To: Design
Subject: Kick-off, transforming car robot toy

An online toy brand wants a plastic robot that a child folds by hand into a fastback coupe and back. It sells through web shops and posts each toy straight to the home, so damage in transit and "it broke on the first day" returns are its main worry. Plan for 100,000 a year.

What we need:
- Robot between 160 and 210 mm tall; the carton is 210 mm high inside.
- Car no larger than 180 x 75 x 55 mm, rolling freely on four wheels.
- At most 100 g with everything in the box. No batteries, and no tools for the child.
- The robot keeps any pose it is put in, with a 5 g accessory in each hand. We want one such accessory in the box.
- With the robot fully set up, arms swing in a full circle and lift 45 degrees sideways. Elbows bend at least 90 degrees, knees at least 45.
- A child leans on the car while pushing it. With 20 N anywhere between the windscreen and the rear window, its underside must stay off the table.
- Picked up by one door, the car stays whole.
- An arm or leg that is forced too far must be usable again at once, without a repair.
- It survives falls of 0.9 m onto a hard floor, and meets EN 71-1 and ASTM F963 for age 3 and up.

The maker is a toy moulder with a hand assembly line. Its tools can have side slides but no collapsing cores, and the line has screwdrivers and small hand presses but no gluing or welding.

Nothing outside the box has to fit this toy, so all joints and fits between its own pieces are yours to set.

# The design

**What a light toy asks of its joints**

With walls of 1.5 mm I expect about 81 g for the set, so weight loads are small. An arm is about 8 g, a leg 16 g. The hard cases come from hands: 20 N on the roof, a limb bent past its stop, a fall. Joints must therefore hold up to about 10 newton millimetres, slip well above that, and let go before they break.

**Losing 20 mm between robot and car**

The robot stands 181 mm to its crest. Laid flat with straight legs it is already longer than the 180 mm car, before any bumper. Folding the legs back at the knee fails on height: 16.5 mm of torso, a leg shell about 39 mm deep and 7.5 mm of ground clearance make 63 mm against 55.

So each lower leg is half the car's front, turning 180 degrees on a pivot near the front axle. As a leg it reaches 64 mm below the pivot; as a car it reaches 26.5 mm ahead of it. The robot lies face down, its head in the boot. The car's tail is the robot's chest, and the roof hangs on its back.

**Shoulders 81 mm apart, then 33**

The rear wheels sit on the upper arms. If the shoulders stayed 81 mm apart, the wheels' outer faces would be 113 mm apart in a car limited to 75. Shoulders fixed at 33 mm would put the arms against the 29 mm wide ribcage. Each arm therefore hangs on a link that swings up 55 degrees.

**The tail goes over the head**

The chest has to pass over the folded arms. It hangs on a crank of 9 mm that turns 125.5 degrees and shifts the chest's hinge by 16 mm. The roof slides 5 mm on a blade of the torso, so that its tongue stands further from the head in the robot.

**Doors that come off**

A door is 62 mm long. Fixed to the forearm, it would reach 8 mm past the fist, and 19 mm past the elbow, where it would stick out whenever the arm bends. I make the doors loose. Each has two 3 mm pegs for the leg shell and one of 2.5 mm for a slit eye in the chest. The price is two more pieces to lose.

**Friction from moulded springs**

A solid press fit would change its grip with every hundredth of a millimetre. A spring jaw forgives more: the shoulder's is held open 0.24 mm for an estimated 15 N, so an error of 0.05 mm changes the force by 3 N.

Shoulder links and hip bar are acetal and run against ABS, with a friction of about 0.2. The crank is polycarbonate, and all other mouldings are ABS. Estimated holding moments, new:

- Shoulder: 15 N on seats of 4.4 mm gives 19 N square to the 7 mm ball, and 2 x 0.2 x 19 x 2.2 = 17 N mm in lift. A level arm with 5 g in its fist, 63 mm out, asks about 6.
- Shoulder link: about 30 N mm against 10.
- Elbow: 2 x 3.6 N x 0.35 x 2.4 mm = 6 N mm against 2.
- Hip: about 22 N mm forward, but only 13 outward, where the contacts lie nearer the axis. A raised leg asks 8.
- Knee: 2 x 10 N x 0.35 x 3.3 mm = 23 N mm against 6.

Both balls can ride out over the rims of their seats, so a forced limb should pop off and can be pushed back on.

**Twenty newtons on the roof**

Pressed, the car wants to fold at hips and knees. Two pillars on the torso's back overhang a heel at the top of each leg shell, so pressing closes that contact. With the push in the middle of the roof's front edge each front wheel takes 4.2 N; about the hip, 4.2 x 42.5 mm over a lever of 14 mm puts about 13 N on each heel. Off centre, or on the strip just ahead of the roof, a heel takes more; whether its 1.5 mm wall bears that is yet to be worked out. Four ribs under the roof pass the push to ramps on the torso and spare the sliding fork.

A push on one rear corner of the roof, above the back axle, puts about 16 of the 20 N on that side. The ends of the crank's shaft lie on saddles of the upper arms. From torso wall to saddle is 16 mm, so the 4 mm shaft sees 16 x 16 / 6.3 = 41 MPa, hardly below ABS's yield of about 42. A push in the middle gives 10 N a side and 25 MPa.

The nose halves join by four 2 mm dowels. Spring fingers press three of them into vees.

**Twenty-two shapes to mould**

The toy has 26 moulded pieces of 22 shapes, or 2.6 million mouldings a year, so everything but four small steel parts is injection moulded. Draft is 1 degree in general and 0.6 on running faces. Nose and tail walls are 2.2 mm, since they carry deep relief. Snap pegs are split and parted through their axes where possible; elsewhere, windows let steel reach under their barbs. Slides form the undercuts, and no core has to collapse. One wheel serves all four corners and one link both shoulders.

Bought parts are two 2 x 8 tapping screws and two knurled steel pins, 2.5 x 10. There is no wiring.

**Putting it together by hand**

1. Lay head, crank, hip bar and shoulder links in the torso front; close the back with the two screws.
2. Slide on the roof and clip on the chest.
3. Snap forearm and wheel into each upper arm, then press the arm on its ball.
4. Put each shin in its thigh, press in the pin, and press the thigh on its ball.
5. Snap on leg shells and front wheels. Add doors and blaster.

Arms, legs and chest go back on by hand. The roof covers one of the two screws, so the torso stays shut. Elbows, wheels, roof and leg shells have barbs and are not meant to come off again.

**Check against the brief**

The model that follows still lacks two things named below: knees and elbows that give way when forced, and a rounded corner where the crank's web starts. They hold up its release.

- Robot height: met, 184 mm to the tip of the roof's tongue, within 160 to 210 and the 210 mm carton.
- Car size: met, about 161 x 65 x 47 mm against 180 x 75 x 55.
- Mass: about 81 g estimated; to be weighed.
- No batteries, no tools for the child, one accessory in the box: met.
- Holding a pose with 5 g a hand: to be tested. The estimates suffice for raised limbs when new, with least margin at the hip outward. A wide straddle, which puts the body's weight on the hips, still needs its own sum. No spring can be taken up, so joints loosen with age; the grip that remains must be estimated, and the jaws stiffened if it is too low.
- Arm circle: met; the upper arm reaches 7.8 mm inward of its ball, and the chest leaves about 8.2 at the lip of its wheel arch; leaning the arm 5 degrees outward adds 0.7. Sideways lift: reached as drawn, not yet shown with tolerances. With the chest in place an arm lifts 45 degrees; it reaches 65 only with the chest swung up. The inner top corner of each upper arm is bevelled by about 3 mm, and the hollow behind it follows: at 45 degrees a square corner would reach (13 + 3.1) x 0.71 = 11.4 mm inward of the ball, where the chest's flank leaves about 8.6, and it would stop the arm at 30. The bevel reaches (8.5 + 3.1) x 0.71 = 8.2 mm. Tolerances and play must be added up against the 0.4 mm left, and the bevel enlarged if they exceed it.
- Elbow 120 degrees against 90, and knee 60 against 45: met.
- Free rolling: 0.3 mm of play on each axle; to be tested.
- 20 N on the roof: to be tested. I expect it to sink about 2 mm in the middle, where the elbows stand 6 mm up; the tail's lower edge has only 4.5 mm. Pressed on one rear corner, the crank's shaft would have no margin left in ABS; it cannot grow, as the neck and the folded shoulder links pass 0.2 mm in front of it. The crank is moulded in polycarbonate instead, whose yield of about 60 MPa leaves a third in hand before notches. Its web starts with a sharp corner beside the torso wall, which must be rounded and its stress worked out.
- Lifted by one door: a door should hold about 5 N against a weight of 0.8 N; to be tested.
- Forced limbs: missed at knees and elbows. Arms and legs should pop off at their balls; to be tested. If a hip ball failed to release, about 13 N on the shin would damage the thigh. A child who holds the thigh while bending the knee never loads that ball, nor the shoulder's when holding the upper arm and forcing the elbow back. Knee and elbow each need a release of their own, the knee's at no more than half of those estimated 13 N, still to be worked out and tested.
- Falls, EN 71-1 and ASTM F963: to be tested.
- Damage in the post: open. The packing isn't designed yet; the packed toy then needs drop tests.
- Maker's limits: met, with side slides, snaps, two screws and two pressed pins, and no glue.

Two risks remain in the tools. Several springs reach an estimated 40 MPa while they snap in, close to yield, so the first shots need a trial. Steel also shuts on steel at under 2 degrees in the leg shells, shins and torso front, where flash may appear. As it can be sharp, those faces need more slope, or their edges trimming.

design.py (build123d, millimetres) builds the pieces and their assembly, and ends with product, the parts list, where each made piece names the folder of its shop programs. Part 1 of 3:

FILE: design.py
"""Transforming car robot toy: a hand-posed robot, 180 tall, that folds into a fastback coupe, 160 long."""

import functools
import math

from build123d import *


# The robot's frame: x to its left, y to its back, z up; the torso is split on y = 0.
# The car's shells have a frame of their own: x from nose to tail, y across, z up from the road.
# Limbs and shells are drawn for the robot's left side, x (or y) outward, and mirrored for the right.
# An outline is a list of corners, with a radius as a third value where a corner is round.
# A relief is an outline, the levels of its foot and its face, and the slope of its sides.


def both(half):
    """An outline that is alike on both sides of its upright axis, from one half."""
    return [*half, *(corner for corner in flipped(half)[::-1] if corner[0])]


def across(half):
    """An outline that is alike on both sides of its level axis, from one half."""
    return [*half, *((a, -b, *radius) for a, b, *radius in half[::-1] if b)]


def flipped(corners):
    """An outline's mirror image about its upright axis."""
    return [(-a, *rest) for a, *rest in corners]


def rect(across, up):
    """The outline between two values of each coordinate."""
    return [(across[0], up[0]), (across[1], up[0]), (across[1], up[1]), (across[0], up[1])]


# ---- Moulding
WALL = 1.5
DRAFT, SLIGHT, SHUT_OFF = 1, 0.6, 3.2  # draft: usual; on bores, ribs and running faces; where steel shuts on steel
SEAM_WIDTH, SEAM_DEPTH = 0.4, 0.25  # engraved panel lines
GAP, PLAY = 0.2, 0.1  # between panels and beside running faces; round a spigot or journal
LEAD_IN = 0.3  # chamfer of pins and bores
CLEAR = 60  # a cut that goes right through

# ---- Joints. Each holds its pose by a plastic spring, which is drawn free and so stands into what it grips
# It is sized to stand at about 15 MPa, and to stay under 40 MPa while it snaps together
TIGHT = 0.15  # of each jaw, tine, prong or half of a peg
PRELOAD = 0.2  # of the torso's halves, which the screws draw shut over the links' hubs and shaft
# Ball joints: the ball; the hole that seats it; how far it holds the one spring jaw open; how much further it opens it on the way in
SHOULDER_BALL, HIP_BALL = (7, 4.4, 0.24, 0.36), (6, 3.6, 0.25, 0.35)
STEM_D, HIP_STEM_D = 3.8, (3.8, 4.9)  # of the balls; a hip's tapers
SHAFT_D, PIN_D = 4, 3.2  # the chest link's shaft, and its ends and pins
LIP = 0.3  # of a clip or ledge, over its seat
# Split pegs: diameter of each half's arc; how far its shank and its barb are set outward; width across the flats; slit
AXLE_PEG, ELBOW_PEG = (4.6, 0, 0.5, 3.6, 1.6), (4.8, 0.12, 0.5, 4, 0)
GRIP_PEG = (4.6, -TIGHT, TIGHT, 3.6, 1.3)  # the blaster's bears only near its tip
BARB_LENGTH, BARB_LAND, BARB_RAMP = 2.4, 0.6, 1.1
WINDOW_RIM = 0.5  # round a barb, of the windows through which the mould reaches under it
KNEE_PIN, KNURL = (2.5, 10), (2.7, 2, 12)  # knurled hinge pin 2.5 x 10; its knurl's diameter, length and ridges
SCREW_D, SCREW_LENGTH, SCREW_POINT, SCREW_HEAD = 2, 8, (0.4, 1.6), (3.8, 0.96, 2.6, 1.66)  # tapping screw 2 x 8
PILOT_D, POST_D, TUBE_D = 1.7, 4.4, 6.8  # the mouth of its pilot hole, which narrows to 1.55, its post and the tube round its head
POST_TOP, SCREW_SEAT, SPIGOT = 0.5, 2, 1.5  # y of both; how far a post enters its tube
DOWEL_D, DOWEL_LENGTH = 2, 2.6  # pegs that join the car's panels
GRIP_D = GRIP_PEG[0]  # hole of the fist

# ---- The car
FRONT_AXLE, WHEELBASE = 31, 91
REAR_AXLE = FRONT_AXLE + WHEELBASE
WHEEL_D, WHEEL_WIDTH, HUB_LENGTH = 23, 7.6, 5
WHEEL_BORE, AXLE_LENGTH = AXLE_PEG[0] + 0.3, HUB_LENGTH + 2 * GAP
AXLE_HEIGHT = WHEEL_D / 2
ARCH_R = 13.9
WHEEL_INSIDE = 24.8  # inner face of a front wheel, from the centre line
SILL = 7.5  # lower edge above the road
ROOF_SEAM, CHEST_SEAM = 84, 122.2  # leg shells to roof, and roof and doors to chest
CAR_Y, CAR_Z = -22.5, 37.5  # where the road and the car's x = 0 lie in the robot's frame, once it is folded

# ---- The robot's axes, with straight limbs
NECK_Y, NECK_TOP = -4.8, 161
CRANK_Z, CRANK_LENGTH, CRANK_ANGLE = 160.5, 9, 24  # the chest link; its angle from upright, in the robot
CHEST_TURN = 125.5  # from boot to chest
ROOF_TRAVEL, ROOF_SLANT = 5, 65  # the roof slides up and back, at this angle above level
LINK_PIVOT, LINK_REACH, LINK_FOLD = (8.5, 139), (32, 12.7), 55  # x and z of the shoulder link
SHOULDER_Y = -4
ARM_AXIS, ARM_WHEEL, ELBOW = -7, -13, -31.6  # from the shoulder ball: y of the arm's middle, z of wheel and elbow
HIP_X, HIP_Z = 10.3, 111
KNEE_Y, KNEE_Z = 3, 93.5
SHELL_PIVOT = (25, 15.5)  # x and z in the car
SHIN_IN, SHIN_OUT = 9.1, 15.1  # faces of the shin, from the centre line

# ---- The pose
HIP_POSE = (-6, -5.6, -5.5)  # left leg, about x, y and z: forward, outward, toed in
KNEE_POSE, NECK_POSE = 9, 5
LEFT_ARM_POSE, RIGHT_ARM_POSE = (-8, -4.5, 17), (-4.5, 4, -7)
LEFT_ELBOW_POSE, RIGHT_ELBOW_POSE = -4, -9
SOLE = 0.89  # z of the floor in the robot's frame

# ---- The car's skin
# Front wings and bonnet: x; y of the sill; (y, z) of the side crease, the shoulder and the bonnet's edge;
# y of the outer and the inner bonnet crease; their height; z on the centre line.
FRONT_ROWS = [
    (-6, 27.5, (28.0, 15.5), (26.0, 18.4), (20.0, 20.6), 15.5, 8.0, 0.0, 23.6),
    (4, 29.8, (30.3, 20.6), (28.2, 23.4), (23.0, 25.5), 18.4, 9.0, 0.1, 28.1),
    (14, 30.8, (31.3, 23.6), (29.3, 26.6), (25.1, 28.7), 21.2, 10.5, 0.4, 30.4),
    (24, 31.2, (31.7, 25.1), (29.9, 28.6), (26.3, 30.6), 23.0, 12.0, 0.6, 31.5),
    (34, 31.3, (31.8, 25.8), (30.1, 29.5), (26.9, 31.6), 24.0, 13.3, 0.7, 32.2),
    (44, 31.2, (31.6, 26.0), (30.0, 30.0), (27.1, 32.2), 24.5, 14.5, 0.7, 32.6),
    (54, 31.0, (31.3, 26.0), (29.8, 30.3), (27.1, 32.6), 24.6, 15.3, 0.5, 33.1),
    (64, 30.8, (31.2, 26.1), (29.7, 30.6), (26.9, 32.9), 24.4, 15.5, 0.3, 33.6),
    (74, 30.8, (31.2, 26.3), (29.7, 30.9), (26.7, 33.2), 24.2, 15.5, 0.1, 34.0),
    (84, 30.8, (31.2, 26.5), (29.7, 31.1), (26.6, 33.4), 24.0, 15.5, 0.0, 34.3),
    (94, 30.9, (31.4, 26.7), (29.7, 31.2), (26.5, 33.5), 24.0, 15.5, 0.0, 34.5),
]
INNER_CROWN = 1.4  # crease heights by which the bonnet is raised inside
# Doors, rear wings and boot: x; y of the sill; (y, z) of the side crease, the shoulder and the deck's edge; z on the centre line.
REAR_ROWS = [
    (56, 31.0, (31.3, 26.0), (29.8, 30.4), (27.0, 32.7), 34.0),
    (68, 30.8, (31.2, 26.2), (29.7, 30.7), (26.8, 33.1), 34.8),
    (80, 30.8, (31.2, 26.4), (29.7, 31.0), (26.6, 33.4), 35.5),
    (92, 31.0, (31.4, 26.8), (29.7, 31.3), (26.5, 33.6), 36.0),
    (104, 31.5, (32.0, 27.0), (30.0, 31.5), (26.3, 33.8), 36.3),
    (116, 31.9, (32.3, 26.6), (29.9, 31.4), (25.8, 33.6), 36.3),
    (128, 31.4, (31.7, 26.0), (29.1, 31.0), (24.9, 33.1), 35.8),
    (140, 29.6, (29.9, 25.5), (27.6, 30.2), (23.6, 32.3), 34.9),
    (152, 26.3, (26.6, 25.0), (25.0, 28.9), (21.8, 30.9), 33.1),
    (164, 21.8, (22.1, 24.0), (20.8, 27.0), (18.3, 28.8), 30.6),
]
# Cabin: x; (y, z) of its foot inside the wings, of the roof rail and of the edge of the glass; z on the centre line.
CABIN_ROWS = [
    (42, (27.5, 17), (26.8, 22.4), (25.6, 24.0), 30.4),
    (52, (28.4, 21), (27.4, 28.8), (25.8, 30.5), 35.9),
    (62, (28.6, 25), (25.4, 35.3), (23.5, 37.0), 40.7),
    (72, (28.4, 28), (22.7, 40.7), (20.7, 42.3), 44.4),
    (82, (28.2, 29.5), (21.3, 43.3), (19.2, 44.8), 46.3),
    (92, (28.1, 30), (21.0, 43.6), (18.8, 45.1), 46.5),
    (102, (27.9, 30), (21.0, 42.6), (18.7, 44.1), 45.6),
    (112, (27.7, 30), (21.2, 40.8), (18.8, 42.2), 43.7),
    (122, (27.2, 29.5), (21.3, 38.3), (18.9, 39.6), 40.9),
    (132, (26.1, 28), (20.7, 34.6), (18.2, 35.9), 37.8),
    (142, (24.0, 24.5), (19.5, 30.0), (17.0, 31.4), 34.5),
    (152, (21.0, 20), (17.5, 25.0), (15.0, 26.4), 30.8),
]
# Nose and tail: z; x on the centre line; how much of the sweep applies. Sweep: (y, how far the face falls back).
NOSE_SWEEP = [(34, 33), (32.2, 24.5), (29.4, 16.3), (25.5, 10.2), (20, 5.3), (11, 1.3), (0, 0)]
NOSE_ROWS = [(2, -0.8, 0.95), (10, -1.4, 0.95), (18, -1.5, 1), (26, -0.5, 1.08), (34, 1.4, 1.15), (42, 3.8, 1.2), (50, 6.5, 1.2)]
TAIL_SWEEP = [(33.5, 25), (31, 16), (28.5, 10.3), (26, 6.6), (22.5, 3.9), (17, 1.9), (10, 0.6), (0, 0)]
TAIL_ROWS = [(3, 156.8, 0.85), (9.5, 157.9, 0.85), (12.6, 158.9, 0.9), (14, 158.5, 0.95), (19.5, 157.4, 1), (21.6, 158.2, 1), (23.2, 157.4, 1),
             (28.6, 154.2, 1), (30.3, 153.9, 1), (39, 154.4, 1)]
FASCIA_WALL = 2.2  # nose and tail carry deep relief
NOSE_ROUND = 3

# ---- Wheel
SPOKES, SPOKE_WIDTH, SPOKE_GROOVE = 10, (1.5, 3.0), 0.8  # width at hub and rim
TYRE_WALL, TYRE_CORNER, RIM_STEP, HUB_D, HUB_RECESS_D = 1.9, 0.7, (10.3, 0.4), 8.4, 6.4
SPOKE_FACE, GROOVE_FLOOR = 6.7, 5.6

# ---- Shoulder link and hip bar
LINK_THICKNESS, LINK_WIDTH, LINK_HUB_D, LINK_BEND, LINK_STEM = 3.6, 4.6, 8, 9, 6.5
LINK_SLANT = math.degrees(math.atan2(LINK_REACH[1], LINK_REACH[0] - LINK_BEND))
LINK_COLLAR = (1.6, 6.6, 4.2)  # at the root of the stem: length, height, thickness
HIP_BAR, HIP_KEY = (4, 5), (5.2, 6.4)  # thickness and height; length and height of its key
CORE_D, BALL_CORE = 2.2, 0.75  # the holes that core key and balls; a ball's runs along its stem, off the seats' paths, this share of the way through

# ---- Upper arm, from the shoulder ball
ARM_BACK = -2.4
ARM_BLOCKS = {  # outline and y of the front
    "shoulder": ([(-3.1, 8.5), (0.3, 11.9), (4.3, 10.6), (4.6, 8.6), (7.3, 7), (7.6, -12.4), (2.6, -12.4), (0.8, -4.4), (-3.1, -3.5)], -10),  # bevelled, to pass the chest
    "fin": ([(-2.7, -2.8), (-4.9, -2.8), (-7.8, -8.2), (-4.8, -11.8), (-3.6, -15), (-3.3, -18), (-0.2, -19.1), (4, -19.1), (4, -2.8)], -8.4),
    "upper step": ([(-1.6, -17), (3, -17), (3, -21.3), (-1.3, -21.3)], -9),
    "lower step": ([(0.2, -20), (3, -20), (3, -24), (0.4, -24)], -8.5),
    "lower block": ([(2, -12), (7.4, -12), (7.7, -24.6), (5.9, -24.6), (5.9, -27.5), (2.6, -27.5), (2, -24.6)], -9.2),
}
SHOULDER_SLOPE = [(-10.5, 4.6), (-3.4, 13.5), (-10.5, 13.5)]
ARM_RELIEF = {
    "centre plate": ([(-3.6, -9), (1, -5), (3.6, -9.8), (3.2, -15.7), (-0.2, -19), (-3.2, -17.9)], -8.3, -11, 17),
    "chevron": ([(2.4, -20.6), (5.3, -18.9), (7.3, -20.6), (7.4, -24.4), (2.4, -24.4)], -9.1, -10.3, 20),
    "rib": (rect((3.9, 5.9), (-19.6, -15)), -9.1, -9.9, 20),
    "eye of the shoulder": ([(-2.9, 3.9), (1.8, 3.9), (4.4, 1.6), (4.2, -2.2), (1.6, -4.3), (-2.9, -3.3)], -9.9, -10.4, 30),
    "ridge": ([(3.6, 2.1), (4.2, 1.4), (6.9, 3.9), (6.9, 4.9)], -9.9, -10.3, 25),
    "rim": ([(1, -4.5), (1.9, -4), (3.9, -10.4), (3, -10.4)], -9.9, -10.35, 25),
}
STUD = ((-1.1, 6.6), (3.4, 1.4), -7.1, -9.6)  # centre; diameter, and that of its dimple; foot and face
ARM_RIBS = ([(0.2, -8.9), (2.1, -9.5), (2.1, -10), (0.2, -9.4)], 5, 1.05, -10.9, -11.35)  # outline, count, pitch, foot, face
FIN_LOUVRES = ([(-4.3, -3.7), (-3.5, -4.1), (-1.9, -6.9), (-2.7, -7.4)], (-1.35, -1.2), -7.7)  # outline, step to the second, floor
AXLE_PAD = (5, 2.7, 8.1)  # diameter; from x to x
SHOULDER_WINDOW = ((0.4, 0), 5.6, -3.9)  # centre, diameter, floor
ARM_POCKETS = [([(-1.6, 4.65), (5.8, 4.65), (5.8, 6.1), (3.2, 7.6), (-0.7, 8.7), (-1.6, 7.8)], -5.2),
               ([(-2.8, -5.65), (6, -5.65), (6.1, -23), (2, -22.6), (1.6, -19.8), (-0.1, -19.8), (-1.4, -16), (-3.3, -11.3), (-5.9, -8)], -6.6)]
SADDLE = (rect((6.1, 7.4), (-14.2, -9.8)), 2.3)  # in the car the chest link's shaft lies on it, over the axle: outline, y of its top
JAW = [(-4, -3), (7.3, -3), (7.3, 4.5, 2), (3, 4.5), (-4, 4.1)]  # the spring jaw behind the ball, seen from above
JAW_FACE = (((0, 0), 3.4), ((6, -0.5), 5.1))  # and from behind: circles at its tip and its root
JAW_POST, JAW_ROUND, JAW_MOUTH = 5.2, 1.4, ((-2.3, -3.4), 3.6)  # x of its post, the radius there; x of both ends of its lead-in, and half its mouth
ELBOW_RING, ELBOW_D, ELBOW_SLOT = (0.3, 5.9), 11, (3, 4.2)  # x of its faces; the slot across its inner face: x of the floor, width
ELBOW_COLLAR, ELBOW_LAND, ELBOW_MOUTH = 6.8, 1.1, 5.4  # the collar carries the barbs across the slot; length and mouth of the bore
ELBOW_STOP = (5.1, 6.3)  # of the straight arm: above the elbow's axis, and its reach behind it

# ---- Forearm, from the elbow
LUG, LUG_D, STUB = (6.1, 10), 10, (4.4, 13)  # x of the faces of the lug; the stub takes the door: diameter, x of its end
ELBOW_GROOVE, ELBOW_CROWN, ELBOW_SLIT = (7.3, 6.8), 4.4, (1.3, 2.3)  # the peg stands in a groove: x of its floor, width; across the peg's crowns; its slit at root and tip
FOREARM = [(3.6, -7), (6.2, -6.3), (6.2, -4.2), (9.9, -4.2), (11.6, -16), (11.9, -25.3), (9.2, -34.2), (4.7, -35.6), (1.4, -32.9), (1.1, -29.5),
           (2.2, -27.5), (5.5, -26.3), (5.8, -22.3), (3.6, -21), (1.2, -17.5), (1.3, -10)]
FOREARM_FRONT, FOREARM_BACK = -2.6, 3.3
FOREARM_RELIEF = {
    "louvre plate": ([(1.5, -10.1), (3.7, -7.2), (6.7, -6.4), (6.9, -12.2), (4.6, -15.4), (1.4, -17.2)], -2.5, -4.4, 15),
    "frame": ([(7.1, -4.9), (9.9, -5.4), (11.4, -14.8), (7.1, -12.6)], -2.5, -4.4, 15),
    "slanted rib": ([(4.8, -15.3), (7, -12.9), (11.4, -15.2), (11.5, -16.3), (7, -15.4)], -2.5, -4, 8),
    "cuff": ([(3.2, -16.4), (4.6, -15.5), (11.5, -16.7), (11.8, -24.4), (9.8, -22.6), (3.7, -20.8)], -2.5, -4.2, 14),
    "boss of the cuff": ([(4.7, -16.6), (10.6, -17.6), (10.6, -22), (4.9, -20.2)], -4.1, -4.8, 50),
    "guard": ([(10.1, -23.4), (11.8, -25.3), (9.1, -34), (7.8, -33.4), (10.1, -26.5)], -2.5, -3.9, 14),
    "inner tendon": (rect((6.1, 7), (-26.6, -22)), -2.5, -3.2, 10),
    "outer tendon": (rect((7.5, 8.4), (-26.6, -22.4)), -2.5, -3.2, 10),
    "knuckles": ([(2.6, -27.6), (5.6, -26.5), (9.7, -25.7), (9.6, -26.8), (5.6, -27.5), (3, -28.3)], -2.5, -3.5, 10),
    "fingers": ([(6.2, -27.9), (9.4, -27.3), (9, -28.6), (7.2, -28.9)], -2.5, -3.5, 15),
    "fist": ([(1.3, -29.6), (3, -28.5), (5.6, -28), (8.4, -29.6), (7.5, -34.4), (4.7, -35.4), (1.6, -32.8)], -2.5, -3.3, 15),
}
FOREARM_LOUVRES = ([(2.3, -10.3), (5.8, -8.1), (5.9, -9.2), (2.3, -11.5)], 3, 2.1, -3.4)  # outline, count, pitch, floor
FRAME_WINDOW = ([(8.1, -6.8), (9.2, -7.2), (10.1, -12.8), (8.1, -11.7)], -3.6)
FIST = (4.9, -31.5)
FOREARM_POCKET = ([(4.4, -8.3), (7.7, -7.5), (8.9, -7.5), (10.2, -16), (10.5, -25), (9.5, -27.8), (7.1, -27), (7.3, -21.4), (4.6, -19.8), (2.7, -17), (2.8, -10.5)], -0.8)

# ---- Thigh, from the hip ball
THIGH_BACK = 6.3
THIGH_BLOCKS = {  # outline, y of the front and of the back
    "hip": ([(-3.8, 4), (-3.2, 4.6), (4.3, 4.3), (6.3, 1.5), (6.5, -7), (-3.8, -7.3)], -4.4, THIGH_BACK),
    "middle": ([(-2.2, -6.5), (6.1, -6.5), (6.4, -16.8), (-2.4, -16.8), (-2.8, -10.5)], -4.4, THIGH_BACK),
    "upper side plate": ([(6, -0.4), (7.4, -1.6), (7.5, -8.6), (6, -9.8)], -2.6, 2.6),
    "lower side plate": ([(6, -9.9), (7.3, -11), (7, -16.8), (6, -16.8)], -2.2, 2.6),
    "inner plate": ([(-2, -7), (-3.4, -7), (-3.8, -11), (-2.9, -16.2), (-2, -16.2)], -0.8, THIGH_BACK),
    "knee": ([(-2.4, -14.9), (6, -14.9), (7.7, -16.6), (7.9, -21.4), (-4.2, -21.5), (-4.2, -16.4)], -7.6, THIGH_BACK),
    "cheek of the pin": ([(6, -14.9), (7.4, -15.2), (7.6, -17), (6, -17)], -2, THIGH_BACK),
    "knee tab": ([(7, -16.9), (10.8, -18), (10.8, -21.3), (7, -21.4)], -7.2, 1.2),
}
HIP_CORNERS = [[(-4.6, 2.2), (-3, 4.8), (-4.6, 4.8)], [(2.4, 4.8), (4.2, 3), (4.6, 0), (4.7, -3), (5.8, -8.5), (6.5, -11), (6.5, 4.8)]]
THIGH_RELIEF = {
    "hip plate": (rect((-3.6, 6.2), (-6.4, 0.8)), -4.3, -5.4, 15),
    "ledge": (rect((-3.6, 6.3), (-7, -5.7)), -4.3, -6, 8),
    "tendon": ([(0, -7.1), (3.2, -7.1), (5.4, -15.2), (-1.1, -15.2)], -4.3, -6.4, 25),
    "outer edge": (rect((5.2, 6), (-15.2, -7.2)), -4.3, -5, 10),
    "knee cap": ([(-1.8, -15.2), (4.6, -15.2), (6.6, -17.7), (-3.4, -17.7)], -7.5, -8.6, 35),
    "inner knee pad": (rect((-4, -1.3), (-21.3, -18)), -7.5, -8.6, 28),
    "middle knee pad": (rect((-1.1, 4.5), (-21.3, -17.9)), -7.5, -9.4, 25),
    "outer knee pad": (rect((4.7, 7.6), (-21.2, -17.9)), -7.5, -8.6, 28),
}
THIGH_LOUVRES = (rect((0.2, 4.7), (-0.9, -0.2)), 4, 1.35, -4.7)  # outline, count, pitch, floor
THIGH_SLOT = (rect((-1.8, -0.5), (-5.2, -0.3)), -4.3)
KNEE_GROOVE = (rect((-4.4, 7.8), (-20.1, -19.7)), -8.3)
# The hip socket is open to the inner side and the top; a spring jaw rises behind the ball, over a shelf
HIP_FRONT, HIP_FOOT = -2.4, (0.1, -10.2)  # y of the room's front; y and z of the round foot of the gap before the jaw
HIP_SHELF = [(HIP_FRONT, -3.15), (1.1, -3.15), (1.1, -4.6), (-2.6, -4.6), (-2.6, -6.2), (HIP_FOOT[0], -6.2)]
HIP_WALL, HIP_ROOF = 3.7, (1.2, 3.2)  # x of the room's end; x of the edge of its cover, and z under it
HIP_VEE = 33  # the ball lies in a vee in front, whose flanks lean by this angle
HIP_MOUTH = [(-1.7, 2.1), (-2.9, 3.4), (-9, 3.6), (-9, -3.2), (-3.8, -3), (-1.6, HIP_FRONT)]
HIP_JAW = [(-6, -8), (3.6, -8), (3.6, -4), (2.7, 1.6), (1.5, 2.9), (-1.6, 2.9), (-3.1, 1.2), (-3.4, -7.5), (-6, -7.5)]
HIP_SLOT = [(-9, -7.4), (3.6, -7.4), (3.6, -11, 0.45), (4.6, -11, 0.45), (4.6, -4), (3.6, 1.6), (3.6, 9), (-9, 9)]  # frees the jaw from the outer wall
KNEE_POCKET, KNEE_FLOOR = -12.4, -0.6  # z of its top, and y of its floor, which stops the shin both ways
KNEE_BEND = 60
KNEE_CORES = [(rect((-1.2, 4.8), (-19.8, -17.4)), -5.8), (rect((0, 3.6), (-14, -12.6)), -4.4)]
KNEE_PIN_END = -2.9  # x; the pin goes in behind the knee's tab and ends inside the inner wall

# ---- Shin, in the robot's frame
SHIN_TOE = (0, 3.3)  # z, above the knee, of the face that meets the thigh when it is bent
CHEEK_SLIT = (1.2, 89.5)  # two cheeks spring against the walls of the knee: width and z of the slit's foot
CHEEK_PAD = (3.3, 80, 1.4, 0.19)  # on which each bears: radius and angle about the knee, diameter, preload
SHIN = [(-0.5, 93.5), (-0.6, 82.4), (-9.2, 67.2), (-1.9, 63.3), (4.4, 61.5), (6.5, 80), (6.5, 96)]
SHIN_POCKET = [(1, 87), (0.9, 82), (-6.2, 69.4), (-2.6, 67.4), (-0.7, 64.6), (3.1, 63.5), (5, 80.2), (5, 87)]
JOURNAL_D, PIVOT_LAND = 8, 2.8  # the leg shell's journal, and how far its bore goes on past the journal's shoulder
SHIN_EYE = (11.2, 0.2, 1.2)  # the slit ring that grips the journal: outer diameter, how much smaller its bore is, slit
SHIN_TONGUE = (60, 9, 2.5)  # carries the peg that keeps the shell on: its angle about the pivot, length, thickness

# ---- Torso, in the robot's frame; outlines that are alike on both sides are given for the left
CROTCH, TOWER, RIBCAGE = 4.2, 7.3, 14.5  # half-widths
TORSO_FRONT, TORSO_BACK, TORSO_RIM = -9, 7.5, -3.4  # y
WAIST_TOP = 127
TOWER_TOP, TOWER_STEP = 163.7, -4.2  # behind y of the step it rises round the chest link
CHEST_OUTLINE = [(0, TOWER_TOP), (TOWER, TOWER_TOP), (TOWER, 148), (RIBCAGE, 144.5), (RIBCAGE, WAIST_TOP)]
WAIST_OUTLINE = [(13.8, 120.3), (4.6, 116.8), (CROTCH, 116)]
CROTCH_OUTLINE = [(CROTCH, 105.5), (1.4, 101.7), (0, 101.7)]
CHEST_ROOM = [(0, 165), (5.8, 165), (5.8, 147), (13, 143.5), (13, 128.5), (0, 128.5)]
WAIST_ROOM = [(0, 129), (11.6, 129), (11.2, 122.4), (2.7, 118.9), (0, 118.9)]
CROTCH_ROOM = [(0, 129), (13, 129), (12.4, 121.4), (3.4, 118), (2.7, 116.5), (2.7, 106), (0.7, 103.3), (0, 103.3)]
WAIST_FLOOR, CROTCH_FLOOR = 5.2, 2.6  # depths of these rooms
WAIST_RELIEF = {
    "belly": ([(0, 129), (RIBCAGE - 0.1, 129), (13.7, 120.4), (4.5, 116.9), (0, 116.9)], TORSO_RIM + 0.1, -6.8, 28),
    "pelvis": ([(0, 118), (CROTCH - 0.1, 118), (CROTCH - 0.1, 105.6), (1.35, 101.8), (0, 101.8)], TORSO_RIM + 0.1, -4.4, 35),
    "belt plate": ([(0, 128.5), (6, 128.5), (3.5, 115.8), (0, 115.8)], TORSO_RIM + 0.1, -8.3, 6),
    "buckle": ([(0, 124.4), (1.2, 127.2), (4, 127.2), (1.9, 118.2), (0.8, 117.3), (0, 117.3)], -8.2, -9, 25),
    "apron": ([(0, 113.3), (1.8, 112.6), (2.4, 110), (3.9, 107.7), (3.9, 105.7), (1.25, 102.1), (0, 102.1)], TORSO_RIM + 0.1, -5.3, 24),
    "tongue": ([(0, 111.8), (1.3, 111.2), (1.3, 102.3), (0, 102.3)], TORSO_RIM + 0.1, -6.1, 6),
    "arch": ([(0, 115.8), (1.2, 115), (1.8, 113.2), (0, 113.2)], -4.3, -5.5, 25),
}
WAIST_PODS = {  # on each side
    "pod": ([(5.5, 124.2), (10.3, 126.4), (12.4, 125), (11, 121.4), (6, 119), (4.8, 121)], -5.4, -7.5, 12),
    "bar of the pod": ([(6, 123), (10.3, 125.3), (11.2, 124.4), (10.4, 122.8), (6.2, 120.8)], -7.4, -8.3, 30),
    "pillar": (rect((2.6, 3.5), (108.6, 116.4)), TORSO_RIM + 0.1, -5.1, 4),
}
TONGUE_SLOT = (rect((-0.6, 0.6), (107.4, 110.8)), -5.3)
CROTCH_BACK = 4.4
SCREW_PLACES = [(0, 146), (0, 123)]  # under the neck and in the waist
SPINE = ([(3, 128), (3, 141.2), (5.6, 145), (6.1, 147.8)], 1.1, -1)  # two ribs carry the tower past the links' windows: line, thickness, y of the top
GATE_NOTCH = (133, 4, 2)  # in the seam, for the scars of both gates: z, width, depth
LINK_OPEN = 0.1  # beside the link, where it meets either end of its window
NECK_D, NECK_WALLS, NECK_WALL_WIDTH = 5.2, ((159.7, NECK_TOP), (152.4, 153.9)), (8.2, 12)  # two bearings
NECK_PADDLE = ([(0, -2.55), (1, -2.4), (1.85, -1.85), (5.1, 1.4), (5.1, 2), (0, 2)], 149.6, 152.2)  # about the neck's axis; from z to z
NECK_FORK = (7.4, (155, 158.4))  # of the back, it brakes the neck: width, and z of its faces
BLADE, BLADE_SIZE = (17, 138), (6, 3, 6)  # the roof slides on it: y and z; length along the slide, thickness, width
CHEEK_WALL, BLADE_WINDOW = 2.2, (133.6, 142.4)  # the cheeks that carry it, and z of the mould's window in front of it
# Two pillars and two fins stand on the back. Their ramps lie along the roof's slide and carry it, and in the car each pillar's nose
# overhangs the heel of a leg shell, so that the car cannot sag. In the car's frame
RAMPS = [(7.7, (88, 40.8), 7.7), (6.2, (117.6, 34.1), 8.4)]  # y of its middle, its lower end, its length
RAMP_WALL, RAMP_RIB = 1.5, 1.2  # thickness at the top, and that of the roof's rib which lies on it
HEEL_R, HEEL, HEEL_WALL = 63.7, (40.6, 44.2), 1.5  # the faces of heel and nose lie round the shell's pivot: radius; z of their ends; thickness of the heel
PILLAR_FRONT = 84.2

# ---- Head, in the robot's frame
HEAD_BACK = 2
HELMET_RIM, HELMET_CORNER = 166, 4
HELMET = [(HEAD_BACK, 5.7, 181.5), (-1.5, 5.6, 181.4), (-5, 5.5, 181.1), (-8, 5.35, 180), (-10.2, 5.1, 178.3), (-11.7, 4.5, 175.6)]  # y, half-width, z of the top
CREST_HEIGHT = 0.8
CRESTS = [both([(0, 173), (0.5, 173.4), (0.9, 183), (0, 183)]), [(0.9, 173.8), (2.2, 174.8), (4, 183), (2, 183)], [(-0.9, 173.8), (-2.2, 174.8), (-4, 183), (-2, 183)]]
CHIN = 163.9
JAWLINE = ([(0, 172.5), (5, 172.5), (4.8, 167.6), (3.8, 164.5), (2, CHIN), (0, CHIN)], -11.2)  # outline, front
TEMPLE = ([(3.6, 180.2), (5.2, 180), (6, 178.3), (3.6, 177.5)], -5.6)
EAR = ([(5, 178.6), (6.6, 178.3), (8, 171.6), (7.3, 169.4), (4.9, 166.6), (4.2, 171)], -9.4)
EAR_SLOPE = [(-9.6, 175.6), (-6.8, 178.8), (-9.6, 178.8)]
EAR_RIBS = (rect((5.4, 6.5), (174.8, 175.25)), 7, 0.9, -9.3, -9.8)  # outline, count, pitch, foot, face
FACE_RELIEF = {
    "visor": ([(0, 173.1), (4.7, 175.8), (4.7, 172.5), (0, 170.4)], -8.6, -13.9, 1),
    "nose": ([(0, 170.6), (0.7, 170.6), (1.1, 167.4), (0, 167)], -11.1, -12.8, 12),
    "mouth plate": ([(0, 168), (2, 167.8), (1.8, 164.3), (0, 164.1)], -11.1, -11.8, 25),
    "chin": ([(0, 166), (0.8, 165.8), (0.9, 164.3), (0, 164.2)], -11.7, -12.4, 15),
}
VISOR_SWEEP = [(0, -14), (5, -11.8), (5, -15), (0, -15)]
CHEEK = ([(2.4, 168.9), (3.9, 169.3), (3.5, 165.2), (2.4, 164.4)], -11.1, -12.1, 10)
EYE = ([(1, 170.2), (4, 171.6), (3.9, 170), (1.3, 169.2)], -10.3)
HEAD_ROOM = ([(0, 179), (2.4, 178.8), (4.2, 176), (5.2, 171), (3.2, 167), (2.4, 165.6), (0, 165.6)], (-5.2, -8.6), 176)  # outline; floor above and below a step

# ---- Chest link
CRANK_ARM, CRANK_ENDS = (17.5, 19.7), (24, 22.4)  # x of an arm's faces, and of the ends of shaft and pins
CRANK_BOSS_R, CRANK_WEB = SHAFT_D / 2, (4.2, 1.4, 2.2)  # a web stiffens each arm: its height, thickness, and the bead along it
CRANK_FINGER = ((4.3, 5.6), 5.55, 0.9)  # square to the arms, it stops the link: x of its faces, length, tip radius
FINGER_STOP = rect((4, 6), (156.4, NECK_TOP))  # on which its flank lands in the car; in the robot its tip meets the back

# ---- The car's panels: depths under the skin, and the diamond mesh
RAISED, SUNK, MID_WALL = -0.27, 0.6, 1.15
MESH_PITCH, MESH_BAR, MESH_DEPTH = 1.7, 0.3, 0.36
ARCH_LIP = 1.7

# ---- Leg shell: half the car's front
SHELL_SIDE = [(-4, 10.1), (5, 9.25), (17, 8.8), (17, 5.2), (44, 5.2), (44, SILL), (89.25, SILL), (88.4, 14), (81, 15.3), (80.6, 34), (ROOF_SEAM, 41.5),
              (ROOF_SEAM, 50), (-4, 50)]
FRONT_ARCH = (FRONT_AXLE - 0.4, AXLE_HEIGHT)
WELL_SIDE = [(14, 8.8), (21, 8.8), (26.5, 5.5), (35.5, 5.5), (40, SILL), (48, SILL), (48, 30), (14, 30)]  # the wall behind the wheel
DOOR_BED = [(29.6, 5), (29.6, 25), (28, 30), (24.4, 33.8), (19.6, 43), (18.4, 44.6), (18.4, 50)]  # (y, z) of the wall on which the door lies
DOOR_EDGE = [(59.5, 52), (59.5, 18.9, 2), (92, 13.2)]
BED_WALL = 1.1
# The door's two front pegs pass through the bed into tapered sockets, whose spring fingers grip their tips:
# centre; y of the bed and of the peg's tip; the socket's diameter there; the ways in which its fingers lie. A dowel's rib backs the upper one
DOOR_PEG_D = 3
DOOR_PEGS = [((77, 40.3), (20.4, 12.6), 2.8, [270]), ((77, 19.4), (28.4, 21), 2.7, [90, 270])]
DOOR_FINGER = rect((1, 2.7), (-2.2, 2.2))  # from the peg's axis
PIVOT_TUBE_D, PIVOT_RECESS_D = 9.8, 6.8
BONNET_SEAMS = [[(4.2, 14.5), (7.8, 20), (12.2, 24.2), (23, 26.6), (38, 27.5), (51, 27.7), (55, 25.6)], [(46.2, -1), (46.9, 12.8), (46, 16.8), (53.6, 25.9)]]
WINDSCREEN = [(47.6, -1), (48.2, 12.8), (47.6, 16.6), (54.3, 25), (59.8, 24), (74.5, 20), (73.2, 9), (72.7, -1)]
WIPERS = [([(49.2, 16.6), (50.6, 13.2), (51.8, 1.5)], 0.8), ([(52, 16.4), (53.4, 2.5)], 0.7)]  # arm and blade: line, width
VENT = [(17.2, 15), (18.5, 18.8), (22, 19.6), (24.2, 15.6)]
GRILLE = [(-1, 25.2), (14.6, 24.9), (18.4, 20.8), (16.6, 19.9), (-1, 19.9)]
GRILLE_BARS = ([[(13, 25.4), (14.4, 19.7)], [(13, 15.2), (13.6, 11.4)]], 0.9)  # across the ends of grille and intake: lines, width
NOSE_CREASE = [(15.8, 25.2), (17.9, 22.7), (20.1, 20.2), (22.2, 18.4)]
SPLITTER = rect((-3, 27.5), (8, 10.5))
INTAKE = [(-1, 15), (15, 15), (17.2, 11.6), (-1, 11.6)]
FOG_POCKET, FOG_LAMP = [(18.4, 15.5), (25.5, 16.8), (27.6, 14.1), (28.2, 10.7), (20.9, 10.9)], [(21.7, 14.2), (26.4, 14.2), (27.3, 11.5), (21.7, 11.5)]
FOG_LENS = ((23.8, 12.85), 1.3, 2.1)  # centre, and the diameters of its ring
HEADLAMP, HEADLAMP_RIM = [(5, 25.3), (11.4, 26), (19.8, 26.4), (16.2, 23.1), (6.8, 22.1)], 0.6
WING_SEAMS = [[(19.6, 26.2), (22.6, 24.2)], [(45.9, 10.2), (87.4, 10.2)], [(55.4, 10.4), (54.6, 18), (54.7, 27), (55.8, 31.8)]]
SCALLOP = ([(56, 0), (63, 0.45), (87, 0.45), (96, 0)], (11, 12.6, 17), 30.8)  # along the foot of the door: x and depth; z of its edges and its crease; y of the flank
DOWEL_RIB = 1.6
DOWELS = [((2.2, 12.3), 180, 1.2), ((16, 28.4), 90, 1.2), ((50.4, 31.8), 90, 2.65), ((77, 42.8), 90, 1.6)]  # centre; way to the wall; how far its rib passes it
# In the right shell a spring finger presses each of the first three dowels into a vee; the last, beside the hips, lies between two ribs
DOWEL_FINGER, DOWEL_SPRING = (5, 1.6, 10), 0.18  # width, thickness and length; how far it stands into its dowel
SOCKET_RIB, SOCKET_MOUTH = 1, (3.2, 0.7)  # diameter and depth of the lead-in

# ---- Chest: the car's tail
NOTCH = [(CHEST_SEAM - 1, 13.9), (128.2, 11.2), (134, 9), (142.4, 5, 5.8), (142.4, 0)]
TAIL_EDGE = [(CHEST_SEAM, 6.4), (150, 5.8), (160, 3.9)]  # its lower edge, seen from the side
TAIL_BAND = [(0, 28.7), (15.5, 28.5), (25, 27.9), (26.2, 25.8), (24.8, 23.4), (15.5, 22.6), (0, 22.6)]
TAIL_MESH = rect((-15.2, 15.2), (22.8, 28.4))
TAIL_LAMPS = ([(15.9, 27.9, 0.5), (17.7, 27.8, 0.5), (17.7, 23.9, 0.5), (15.9, 23.3, 0.5)], 3, 3.6)  # outline, count, pitch
PLATE_RECESS, PLATE = [(0, 19.2), (10, 19.2), (12.4, 16.2), (11, 13.8), (0, 13.8)], [(0, 18.6), (6, 18.6, 0.6), (6, 14.3, 0.6), (0, 14.3)]
DIFFUSER = [rect((-15.8, 15.8), (3.6, 9.2)), [(16.8, 4.2), (23.6, 4.8), (23, 8.2), (16.8, 9.2)]]
DECK_SEAMS = [[(121, 19.4), (133, 18.6)], [(121, 18.3), (134, 17.4), (137.6, 13.7), (140, 8.2), (140.3, 5)], [(133.8, 17.6), (137, 21.3), (143, 22.2), (150, 22.5)]]
QUARTER_SEAMS = [[(132.2, 20.1), (143, 20.3), (146.8, 23.5)], [(146.6, 23.6), (147.6, 17), (147.4, 6.6)]]
LID_SEAM = [(22.4, 28), (22.4, 30.2)]  # down the tail, to the lamps
REFLECTOR = rect((138, 145), (11.4, 12.6))
FILLER_CAP = ((127.6, 29), 5)
WEB, WEB_FOOT = (19.9, 21.9), [(126, 24.15), (130, 23.3), (160, 22.9)]  # two webs clip onto the chest link: y of their faces; their edge over shaft and shoulder
STAY = ([(146.2, 5.7), (144.9, 7.5), (157, 11.5), (157, 5.5)], 1.3)  # a rib that lands on the torso when the chest is pushed: outline, thickness
CLIP_WALL, CLIP_REACH, CLIP_SLIT = 1.25, 2.2, (8.4, 1.2)
DOOR_EYE, EYE_PEG = ((119, 28.2), 4.6, (25, 27.6)), (2.5, 2.4)  # centre, diameter, y of its faces; the tip of the door's peg, and its hole
EYE_SLIT = (135, 1.3, 1.7)  # makes the eye springy: x and width of its end, width of its mouth

# ---- Roof
ROOF_HALF = 18.3
TONGUE = [(CHEST_SEAM - GAP, 13.2), (128.1, 10.9), (133.9, 8.7), (142.1, 4.8, 5.5), (142.1, 0)]
REAR_WINDOW = [(112.6, 0), (112.6, 14.6, 2), (120.8, 15.4), (120.8, 12.2), (127.8, 9.5), (133.4, 7.4), (140.6, 3.9, 4), (140.6, 0)]
TONGUE_TAB = ([(139.6, 34.2), (140.4, 30.9), (143, 30.9), (141.9, 33.6)], 2.6)  # outline, width
AERIAL = ((100.4, 0), (2, 1.6), 46.8)
FORK_WALL, FORK_TIP, FORK_BACK = (1.25, 2.8), 2, 107  # of the fork that slides on the blade: its spring tine and its stiff one, the lead-in, x of its root
FORK_BARB = 0.6  # of the spring tine
FORK_PAD = [(ROOF_SEAM + GAP, 44.75), (FORK_BACK, 44.1)]  # under the roof, with draft for the slide that forms the fork's top

# ---- Door
DOOR_SIDE = [(59.8, 50), (59.8, 19.1, 1.8), (88.6, 14), (89.4, SILL), (CHEST_SEAM - GAP, SILL), (CHEST_SEAM - GAP, 50)]
SIDE_WINDOWS = [[(68.4, 36.8), (78.3, 41.6, 30), (90.3, 42.8, 30), (102.7, 41.3), (99.1, 34.4), (72.8, 34)],
                [(104.6, 41), (114.8, 38.9), (118, 36.8, 0.8), (113.2, 35), (101, 34.4)]]
DOOR_SEAMS = [[(100.1, 33.6), (100.9, 28.7), (100.2, 19.2), (96.1, 11.5), (89.4, 9.8)], [(97.4, 13.8), (107, 13.8)],
              [(113, 34.2), (116.6, 34.8), (119.4, 36.8), (116.2, 39.4), (107, 41.4)]]
MIRROR_SAIL, HANDLE_DISH = [(61.8, 33.5), (64.4, 33.5), (64.4, 35)], [(92.6, 27, 1.2), (97.2, 27, 1.2), (97.2, 30, 1.2), (92.6, 30, 1.2)]
HANDLE = ([(91, 27.8, 0.55), (98.6, 27.8, 0.55), (98.6, 29, 0.55), (91, 29, 0.55)], 32.2)
MIRROR = ([(65, 32.9, 1.6), (69, 32.9, 1.1), (69, 36.8, 1.1), (65.6, 36.8, 1.9)], 31.8)
STUB_RING = (6.8, 27.3)  # takes the forearm's stub: diameter, y of its mouth

# ---- Blaster
BLASTER_HALF = 3  # half its thickness
BLASTER_HEAD = [(0, 50), (4.2, 50, 1), (6.5, 46), (6.5, 33), (3.25, 29), (0, 29)]
BLASTER_GROOVES = [(0, (35, 47)), *((x, ends) for x in (-3.3, 3.3) for ends in ((34, 40), (42.4, 47.4)))]  # x of the middle, y of the ends
BLASTER_GROOVE = (2, 0.8, 1.2)  # width, radius of the corners, depth
BLASTER_STOCK, BLASTER_BANDS = [(0, 30), (3.25, 30), (3.25, 8), (4.5, 6), (4.5, 0, 1), (0, 0)], (12, 16, 20)
BLASTER_BAND, BLASTER_PANEL = (5, 2, 0.6), rect((-1.9, 1.9), (22.4, 28.4))  # width, length, height
BLASTER_GRIP = (3.4, 5.8)  # y of its axis, length up to its land
BLASTER_ROOM = [(0, 48.4), (3.4, 48.4), (5, 45.6), (5, 33.6), (1.75, 29.6), (1.75, 7.5), (3, 5.5), (3, 1.5), (0, 1.5)]

# ---- Ranges, from the pose
NECK_RANGE, CRANK_RANGE, CHEST_RANGE, FOLD_RANGE = [-45, 45], [-CHEST_TURN, 0], [-192, 0], [-1, LINK_FOLD]
ELBOW_RANGE, KNEE_RANGE, SHELL_RANGE = (-120, 1), (-1, KNEE_BEND), [-1, 180]  # elbow and knee: from straight
SHOULDER_SWING, SHOULDER_LIFT, SHOULDER_TWIST = [-180, 180], (-55, 65), (-21, 22)  # lift and twist: for the left arm, from straight
HIP_SWING, HIP_SPREAD, HIP_TWIST = (-100, 96), (0, 78), (-14, 24)

# ---- Where the loose pieces lie on the floor: x and y, and their turn about x, y and z
LEFT_DOOR_REST, RIGHT_DOOR_REST = ((118, -52), (68.8, 18.5, 90)), ((118, 14), (-68.8, 18.5, -90))
BLASTER_REST = ((152, -20), (0, 0, 0))


# ---------------------------------------------------------------- sketches and features

def outline(corners):
    """A closed sketch through corners."""
    with BuildSketch() as sketch:
        Polygon(*(corner[:2] for corner in corners), align=None)
        for a, b, radius in (corner for corner in corners if len(corner) == 3):
            fillet(sketch.vertices().sort_by_distance((a, b, 0))[0], radius)
    return sketch.sketch


def span(width, middle=0):
    return middle - width / 2, middle + width / 2


def moved(corners, across, up):
    return [(a + across, b + up, *radius) for a, b, *radius in corners]


def polar(centre, radius, angle):
    return centre[0] + radius * math.cos(math.radians(angle)), centre[1] + radius * math.sin(math.radians(angle))


def disc(centre, diameter):
    with BuildSketch() as sketch, Locations(centre):
        Circle(diameter / 2)
    return sketch.sketch


def strip(line, width=SEAM_WIDTH):
    """The outline of a band along a line of straight pieces."""
    points = [Vector(*point) for point in line]
    normals = [Vector(a.Y - b.Y, b.X - a.X).normalized() for a, b in zip(points, points[1:])]
    mitres = [(a + b) * (width / 2 / (1 + a.dot(b))) for a, b in zip([normals[0], *normals], [*normals, normals[-1]])]
    return [(p.X, p.Y) for p in (*(p + m for p, m in zip(points, mitres)), *(p - m for p, m in zip(points[::-1], mitres[::-1])))]


def belt(*circles):
    """A sketch round two circles, each a centre and a radius."""
    (a, ra), (b, rb) = circles
    way, spread = math.degrees(math.atan2(b[1] - a[1], b[0] - a[0])), math.degrees(math.acos((ra - rb) / math.dist(a, b)))
    with BuildSketch() as sketch:
        with BuildLine():
            first = ThreePointArc(polar(a, ra, way + spread), polar(a, ra, way + 180), polar(a, ra, way - spread))
            second = ThreePointArc(polar(b, rb, way - spread), polar(b, rb, way), polar(b, rb, way + spread))
            Line(first @ 1, second @ 0)
            Line(second @ 1, first @ 0)
        make_face()
    return sketch.sketch


def clip_seat(centre, angle, reach):
    """The seat of a hinge pin, two arcs that are set inward; its lips; and a mouth that widens toward angle."""
    neck, knee = PIN_D / 2 - TIGHT - LIP, PIN_D / 3
    with BuildSketch() as sketch:
        add(disc((0, TIGHT), PIN_D) & disc((0, -TIGHT), PIN_D))
        Polygon((0, -neck), (knee, -neck), (reach, -PIN_D / 2 - GAP), (reach, PIN_D / 2 + GAP), (knee, neck), (0, neck), align=None)
    return Location(centre, angle) * sketch.sketch


def prism(axis, shape, start, end, slope=0):
    """A sketch or an outline across an axis, extruded from start to end and narrowing by slope on the way."""
    plane, sense = {"x": (Plane.YZ, 1), "y": (Plane.XZ, -1), "z": (Plane.XY, 1)}[axis]
    plane, sketch = plane.offset(sense * start), outline(shape) if isinstance(shape, list) else shape
    with BuildPart() as body:
        extrude(plane * sketch, sense * (end - start), dir=plane.z_dir)
        if slope:
            draft(body.faces().filter_by(plane, reverse=True), plane, math.copysign(1, sense * (end - start)) * slope)
    return body.part

def pad(axis, shape, start, end, slope=DRAFT):
    add(prism(axis, shape, start, end, slope))


def pocket(axis, shape, start, end, slope=DRAFT):
    add(prism(axis, shape, start, end, slope), mode=Mode.SUBTRACT)


def slab(axis, shape, parting, first, last, slope=DRAFT, mode=Mode.ADD):
    """A pad with draft both ways from the mould's parting."""
    add([prism(axis, shape, parting, end, slope) for end in (first, last)], mode=mode)


def eye(shape, faces, parting):
    """A pad along x between two faces, which have draft along y, both ways from the parting."""
    with BuildPart() as body:
        slab("y", rect(faces, span(2 * CLEAR)), parting, *span(16, parting), SLIGHT)
        add(prism("x", shape, *span(CLEAR)), mode=Mode.INTERSECT)
    add(body.part)


def turned(plane, profile):
    """A solid of revolution about a plane's normal, from (radius, height) corners."""
    with BuildPart() as body:
        revolve(plane * Plane.XZ.location * outline(profile), Axis(plane.origin, plane.z_dir))
    return body.part


def ball(centre, diameter):
    """A ball whose poles lie on a line along x."""
    with BuildPart() as body, Locations(centre):
        Sphere(diameter / 2, rotation=(0, 90, 0))
    return body.part


def split_peg(plane, length, peg):
    """A snap peg that stands on plane, slit along the plane's x, with a barb on each half."""
    diameter, spread, barb, width, slit = peg
    r, land, tip = diameter / 2, length + BARB_LAND, length + BARB_LENGTH
    with BuildPart() as body:
        add(turned(Plane((0, spread, 0)), rect((0, r), (0, length))))
        add(turned(Plane((0, barb, 0)), [(0, length), (r, length), (r, land), (r - BARB_RAMP, tip), (0, tip)]))
        add(prism("z", rect(span(width), (slit / 2, CLEAR)), tip, 0, -SLIGHT), mode=Mode.INTERSECT)
        mirror(about=Plane.XZ)
    return plane.location * body.part


def barb_windows(plane, start, length, peg):
    """The room of the two steel pins that form a split peg's shank, with draft, and the undersides of its barbs."""
    diameter, spread, barb, width, _ = peg
    with BuildPart() as pins:
        pad("z", disc((0, 0), diameter + 2 * (barb + WINDOW_RIM)), length, start, -SLIGHT)
        add(prism("z", rect(span(width + 2 * PLAY), span(CLEAR)), length, start, -SLIGHT), mode=Mode.INTERSECT)
        for centre in {spread, -spread}:
            pocket("z", disc((0, centre), diameter), length, start, SLIGHT)
    return plane.location * pins.part


def seat_face(joint):
    """How far from a ball's centre the face lies in whose hole it sits."""
    diameter, seat, *_ = joint
    return math.sqrt(diameter ** 2 - seat ** 2) / 2


def jaw_face(joint):
    """The same for the spring jaw, drawn free."""
    return seat_face(joint) - joint[2]


def ball_throat(joint, side, depth, mouth):
    """The groove along x by which a ball snaps into the seat behind it (side 1) or in front of it; the ball stands depth into it."""
    groove = disc((-side * depth, 0), joint[0]) & outline(rect((0, side * CLEAR), span(CLEAR)))
    return prism("x", groove, 0, mouth, -SLIGHT)


def mirrored(part, plane):
    with BuildPart() as other:
        mirror(part, about=plane)
    return other.part


# ---------------------------------------------------------------- the car's skin

def sunk(rows, depth, slanted=True):
    """Rows of (station, points from the rim to the centre line), moved depth under the surface through them."""
    rows, out = [(at, [Vector(*p) for p in points]) for at, points in rows], []
    for k, (at, points) in enumerate(rows):
        (at0, before), (at1, after) = rows[max(k - 1, 0)], rows[min(k + 1, len(rows) - 1)]
        ways = [(b - a).normalized() for a, b in zip(points, points[1:])]
        ways = [ways[0], *((a + b).normalized() for a, b in zip(ways, ways[1:])), Vector(-1, 0)]
        normals = [Vector(way.Y, -way.X) for way in ways]
        slopes = [n.dot(b - a) / (at1 - at0) * slanted for n, a, b in zip(normals, before, after)]
        out.append((at, [p - n * depth * math.hypot(1, s) for p, n, s in zip(points, normals, slopes)]))
    return out


def section(points, creases, steps):
    """A closed section, alike on both sides of y = 0: curves from crease to crease, and a straight line between its ends."""
    points, steps = [*points, *(Vector(p.X, -p.Y, p.Z) for p in points[-2::-1])], [*steps, *steps[::-1]]
    last = len(points) - 1
    ends = [0, *creases, *(last - c for c in creases[::-1]), last]
    edges = [Edge.make_line(points[a], points[b]) if b == a + 1 else
             Edge.make_spline(points[a:b + 1], parameters=[sum(steps[a:k]) for k in range(a, b + 1)]) for a, b in zip(ends, ends[1:])]
    return Wire([*edges, Edge.make_line(points[-1], points[0])])


def chords(points):
    return [math.dist(a, b) for a, b in zip(points, points[1:])]


def crown(edge, middle, y):
    """The point at y of an arched panel between its edge and its height on the centre line."""
    return y, middle - (middle - edge[1]) * (0.3 * y / edge[0] + 0.7 * (y / edge[0]) ** 2)


def flank(sill, crease, shoulder, edge, depth):
    return [(sill, 2 - depth), (sill, 15), crease, shoulder, edge]


def smooth(rows, depth):
    rows = [(x, [*flank(sill, crease, shoulder, edge, depth), crown(edge, middle, edge[0] / 2), (0, middle)]) for x, sill, crease, shoulder, edge, *_, middle in rows]
    return Solid.make_loft([section([Vector(x, p.X, p.Y) for p in points], [2, 4], chords(rows[4][1])) for x, points in sunk(rows, depth)])


@functools.cache
def wings(depth=0.0):
    """Front wings and bonnet, depth under the skin. Inside, one arch follows the bonnet's two creases."""
    if depth > 2 * SEAM_DEPTH:
        return smooth([(*row, middle + INNER_CROWN * crease) for *row, crease, middle in FRONT_ROWS], depth)
    rows = [(x, [*flank(sill, crease, shoulder, edge, depth), *(crown(edge, middle, y) for y in (outer, outer - 2, inner, inner - 1.6, inner / 2, 0))])
            for x, sill, crease, shoulder, edge, outer, inner, _, middle in FRONT_ROWS]
    lifts = [[0] * 6 + [k * row[7] for k in (1, 1, 2, 2, 2)] for row in FRONT_ROWS]
    return Solid.make_loft([section([Vector(x, p.X, p.Y + up) for p, up in zip(points, lift)], [2, 4, 5, 6, 7, 8], chords(rows[5][1]))
                            for (x, points), lift in zip(sunk(rows, depth), lifts)])


@functools.cache
def haunches(depth=0.0):
    """Doors, rear wings and boot, depth under the skin."""
    return smooth(REAR_ROWS, depth)


@functools.cache
def cabin(depth=0.0):
    """Windscreen, roof, side glass and rear window, depth under the skin."""
    rows = [(x, [(foot[0], foot[1] - depth), ((foot[0] + rail[0]) / 2 + 0.3, (foot[1] + rail[1]) / 2), rail, edge,
                 (edge[0] / 2, middle - (middle - edge[1]) / 4), (0, middle)]) for x, foot, rail, edge, middle in CABIN_ROWS]
    return Solid.make_loft([section([Vector(x, p.X, p.Y) for p in points], [2, 3], chords(rows[4][1])) for x, points in sunk(rows, depth)])


def fascia(rows, sweep, way, depth, creased):
    """All that lies behind the nose (way -1) or ahead of the tail (way 1), depth under the skin."""
    lines = sunk([(z, [(y, way * x - back * share) for y, back in sweep]) for z, x, share in rows], depth, slanted=False)
    lines = [(z, [Vector(way * (points[0].Y - 80), points[0].X + 2, z), *(Vector(way * p.Y, p.X, z) for p in points)]) for z, points in lines]
    return Solid.make_loft([section(points, [1], [1, *chords(sweep)]) for _, points in lines], ruled=creased)


@functools.cache
def nose(depth=0.0):
    return fascia(NOSE_ROWS, NOSE_SWEEP, -1, depth, False)


@functools.cache
def tail(depth=0.0):
    return fascia(TAIL_ROWS, TAIL_SWEEP, 1, depth, True)


def block(x, y, z):
    """A box between two values of each coordinate."""
    return Solid.make_box(x[1] - x[0], y[1] - y[0], z[1] - z[0], Plane((x[0], y[0], z[0])))


@functools.cache
def front_skin(depth=0.0):
    """One half of the car ahead of the roof seam, as a solid."""
    half = block((-20, ROOF_SEAM + 7 + depth), (-2 - depth, 50), (5 - depth / 2, 60))
    with BuildPart() as skin:
        add(wings(depth) & half & nose(depth * FASCIA_WALL / WALL))
        fillet([edge for edge in skin.edges() if max((edge @ 0).X, (edge @ 1).X) < FRONT_AXLE and (edge @ 0.5).Y > 0 and (edge @ 0.5).Z > SILL], NOSE_ROUND - depth)
        add(cabin(depth) & half)
    return skin.part


@functools.cache
def rear_skin(depth=0.0):
    """The car from the windscreen to the tail, as a solid."""
    return (haunches(depth) & tail(depth * FASCIA_WALL / WALL)) + cabin(depth)


# ---------------------------------------------------------------- wheels and limbs

def make_wheel():
    """Tyre and rim in one, on z = 0 with its inner face."""
    r, rim, hub = WHEEL_D / 2, WHEEL_D / 2 - TYRE_WALL, HUB_D / 2
    with BuildPart() as wheel:
        slab("z", disc((0, 0), WHEEL_D), WALL, 0, WHEEL_WIDTH)
        fillet([edge for end in (0, -1) for edge in wheel.edges().group_by(Axis.Z)[end]], TYRE_CORNER)
        pocket("z", disc((0, 0), 2 * RIM_STEP[0]), WHEEL_WIDTH, WHEEL_WIDTH - RIM_STEP[1], 20)
        # The dish, and ten twin spokes between deep windows
        add(turned(Plane.XY, [(hub, r), (hub, SPOKE_FACE - 0.4), (rim, SPOKE_FACE), (rim, r)]), mode=Mode.SUBTRACT)
        inner, outer = (180 / SPOKES - math.degrees(width / 2 / at) for width, at in zip(SPOKE_WIDTH, (hub + 0.3, rim - 0.1)))
        window = [polar((0, 0), at, side * angle) for at, angle, side in ((hub + 0.3, inner, -1), (rim - 0.1, outer, -1), (rim - 0.1, outer, 1), (hub + 0.3, inner, 1))]
        with PolarLocations(0, SPOKES):
            pocket("z", window, WHEEL_WIDTH, WALL)
        with PolarLocations(0, SPOKES, start_angle=180 / SPOKES):
            pocket("z", rect((hub + 1.2, rim - 0.1), span(SPOKE_GROOVE)), WHEEL_WIDTH, GROOVE_FLOOR)
        # The bore, and the recess in which the peg's barbs lie
        add(turned(Plane.XY, [(0, 0), (WHEEL_BORE / 2 + LEAD_IN, 0), (WHEEL_BORE / 2, LEAD_IN), (WHEEL_BORE / 2, HUB_LENGTH), (HUB_RECESS_D / 2, HUB_LENGTH),
                              (HUB_RECESS_D / 2 + 0.1, r), (0, r)]), mode=Mode.SUBTRACT)
    return wheel.part


def ball_core(centre, joint, side):
    """The pin that cores a ball out from its far end."""
    (x, z), diameter = centre, joint[0]
    return prism("x", disc((0, z), CORE_D), x + side * diameter * (0.5 - BALL_CORE), x + side * 3 * diameter, -SLIGHT)


def link_outline():
    """The shoulder link's arm, which deepens toward the hub; its last two corners end its lower edge."""
    reach, rise = LINK_REACH
    corners = strip([(0, 0), (reach - LINK_BEND, rise), (reach - LINK_STEM, rise)], LINK_WIDTH)
    return [*corners[:-1], polar((0, 0), LINK_HUB_D / 2 - PLAY, LINK_SLANT - 90)]


def make_shoulder_link():
    """Carries an arm on its ball, and swings it up into the wheel arch. Its pivot is the origin."""
    (reach, rise), half = LINK_REACH, LINK_THICKNESS / 2
    with BuildPart() as link:
        slab("y", link_outline(), 0, -half, half)
        slab("y", disc((0, 0), LINK_HUB_D), 0, -half, half)
        length, height, thickness = LINK_COLLAR
        slab("y", rect((reach - LINK_STEM - length, reach - LINK_STEM + GAP), span(height, rise)), 0, *span(thickness))
        pad("x", disc((0, rise), STEM_D), reach - LINK_STEM, reach, 0)
        add(ball((reach, 0, rise), SHOULDER_BALL[0]))
        add(ball_core(LINK_REACH, SHOULDER_BALL, 1), mode=Mode.SUBTRACT)
        bore = POST_D / 2 + PLAY
        add(turned(Plane.XZ, [(0, -half), (bore + LEAD_IN, -half), (bore, LEAD_IN - half), (bore, half - LEAD_IN), (bore + LEAD_IN, half), (0, half)]), mode=Mode.SUBTRACT)
    return link.part
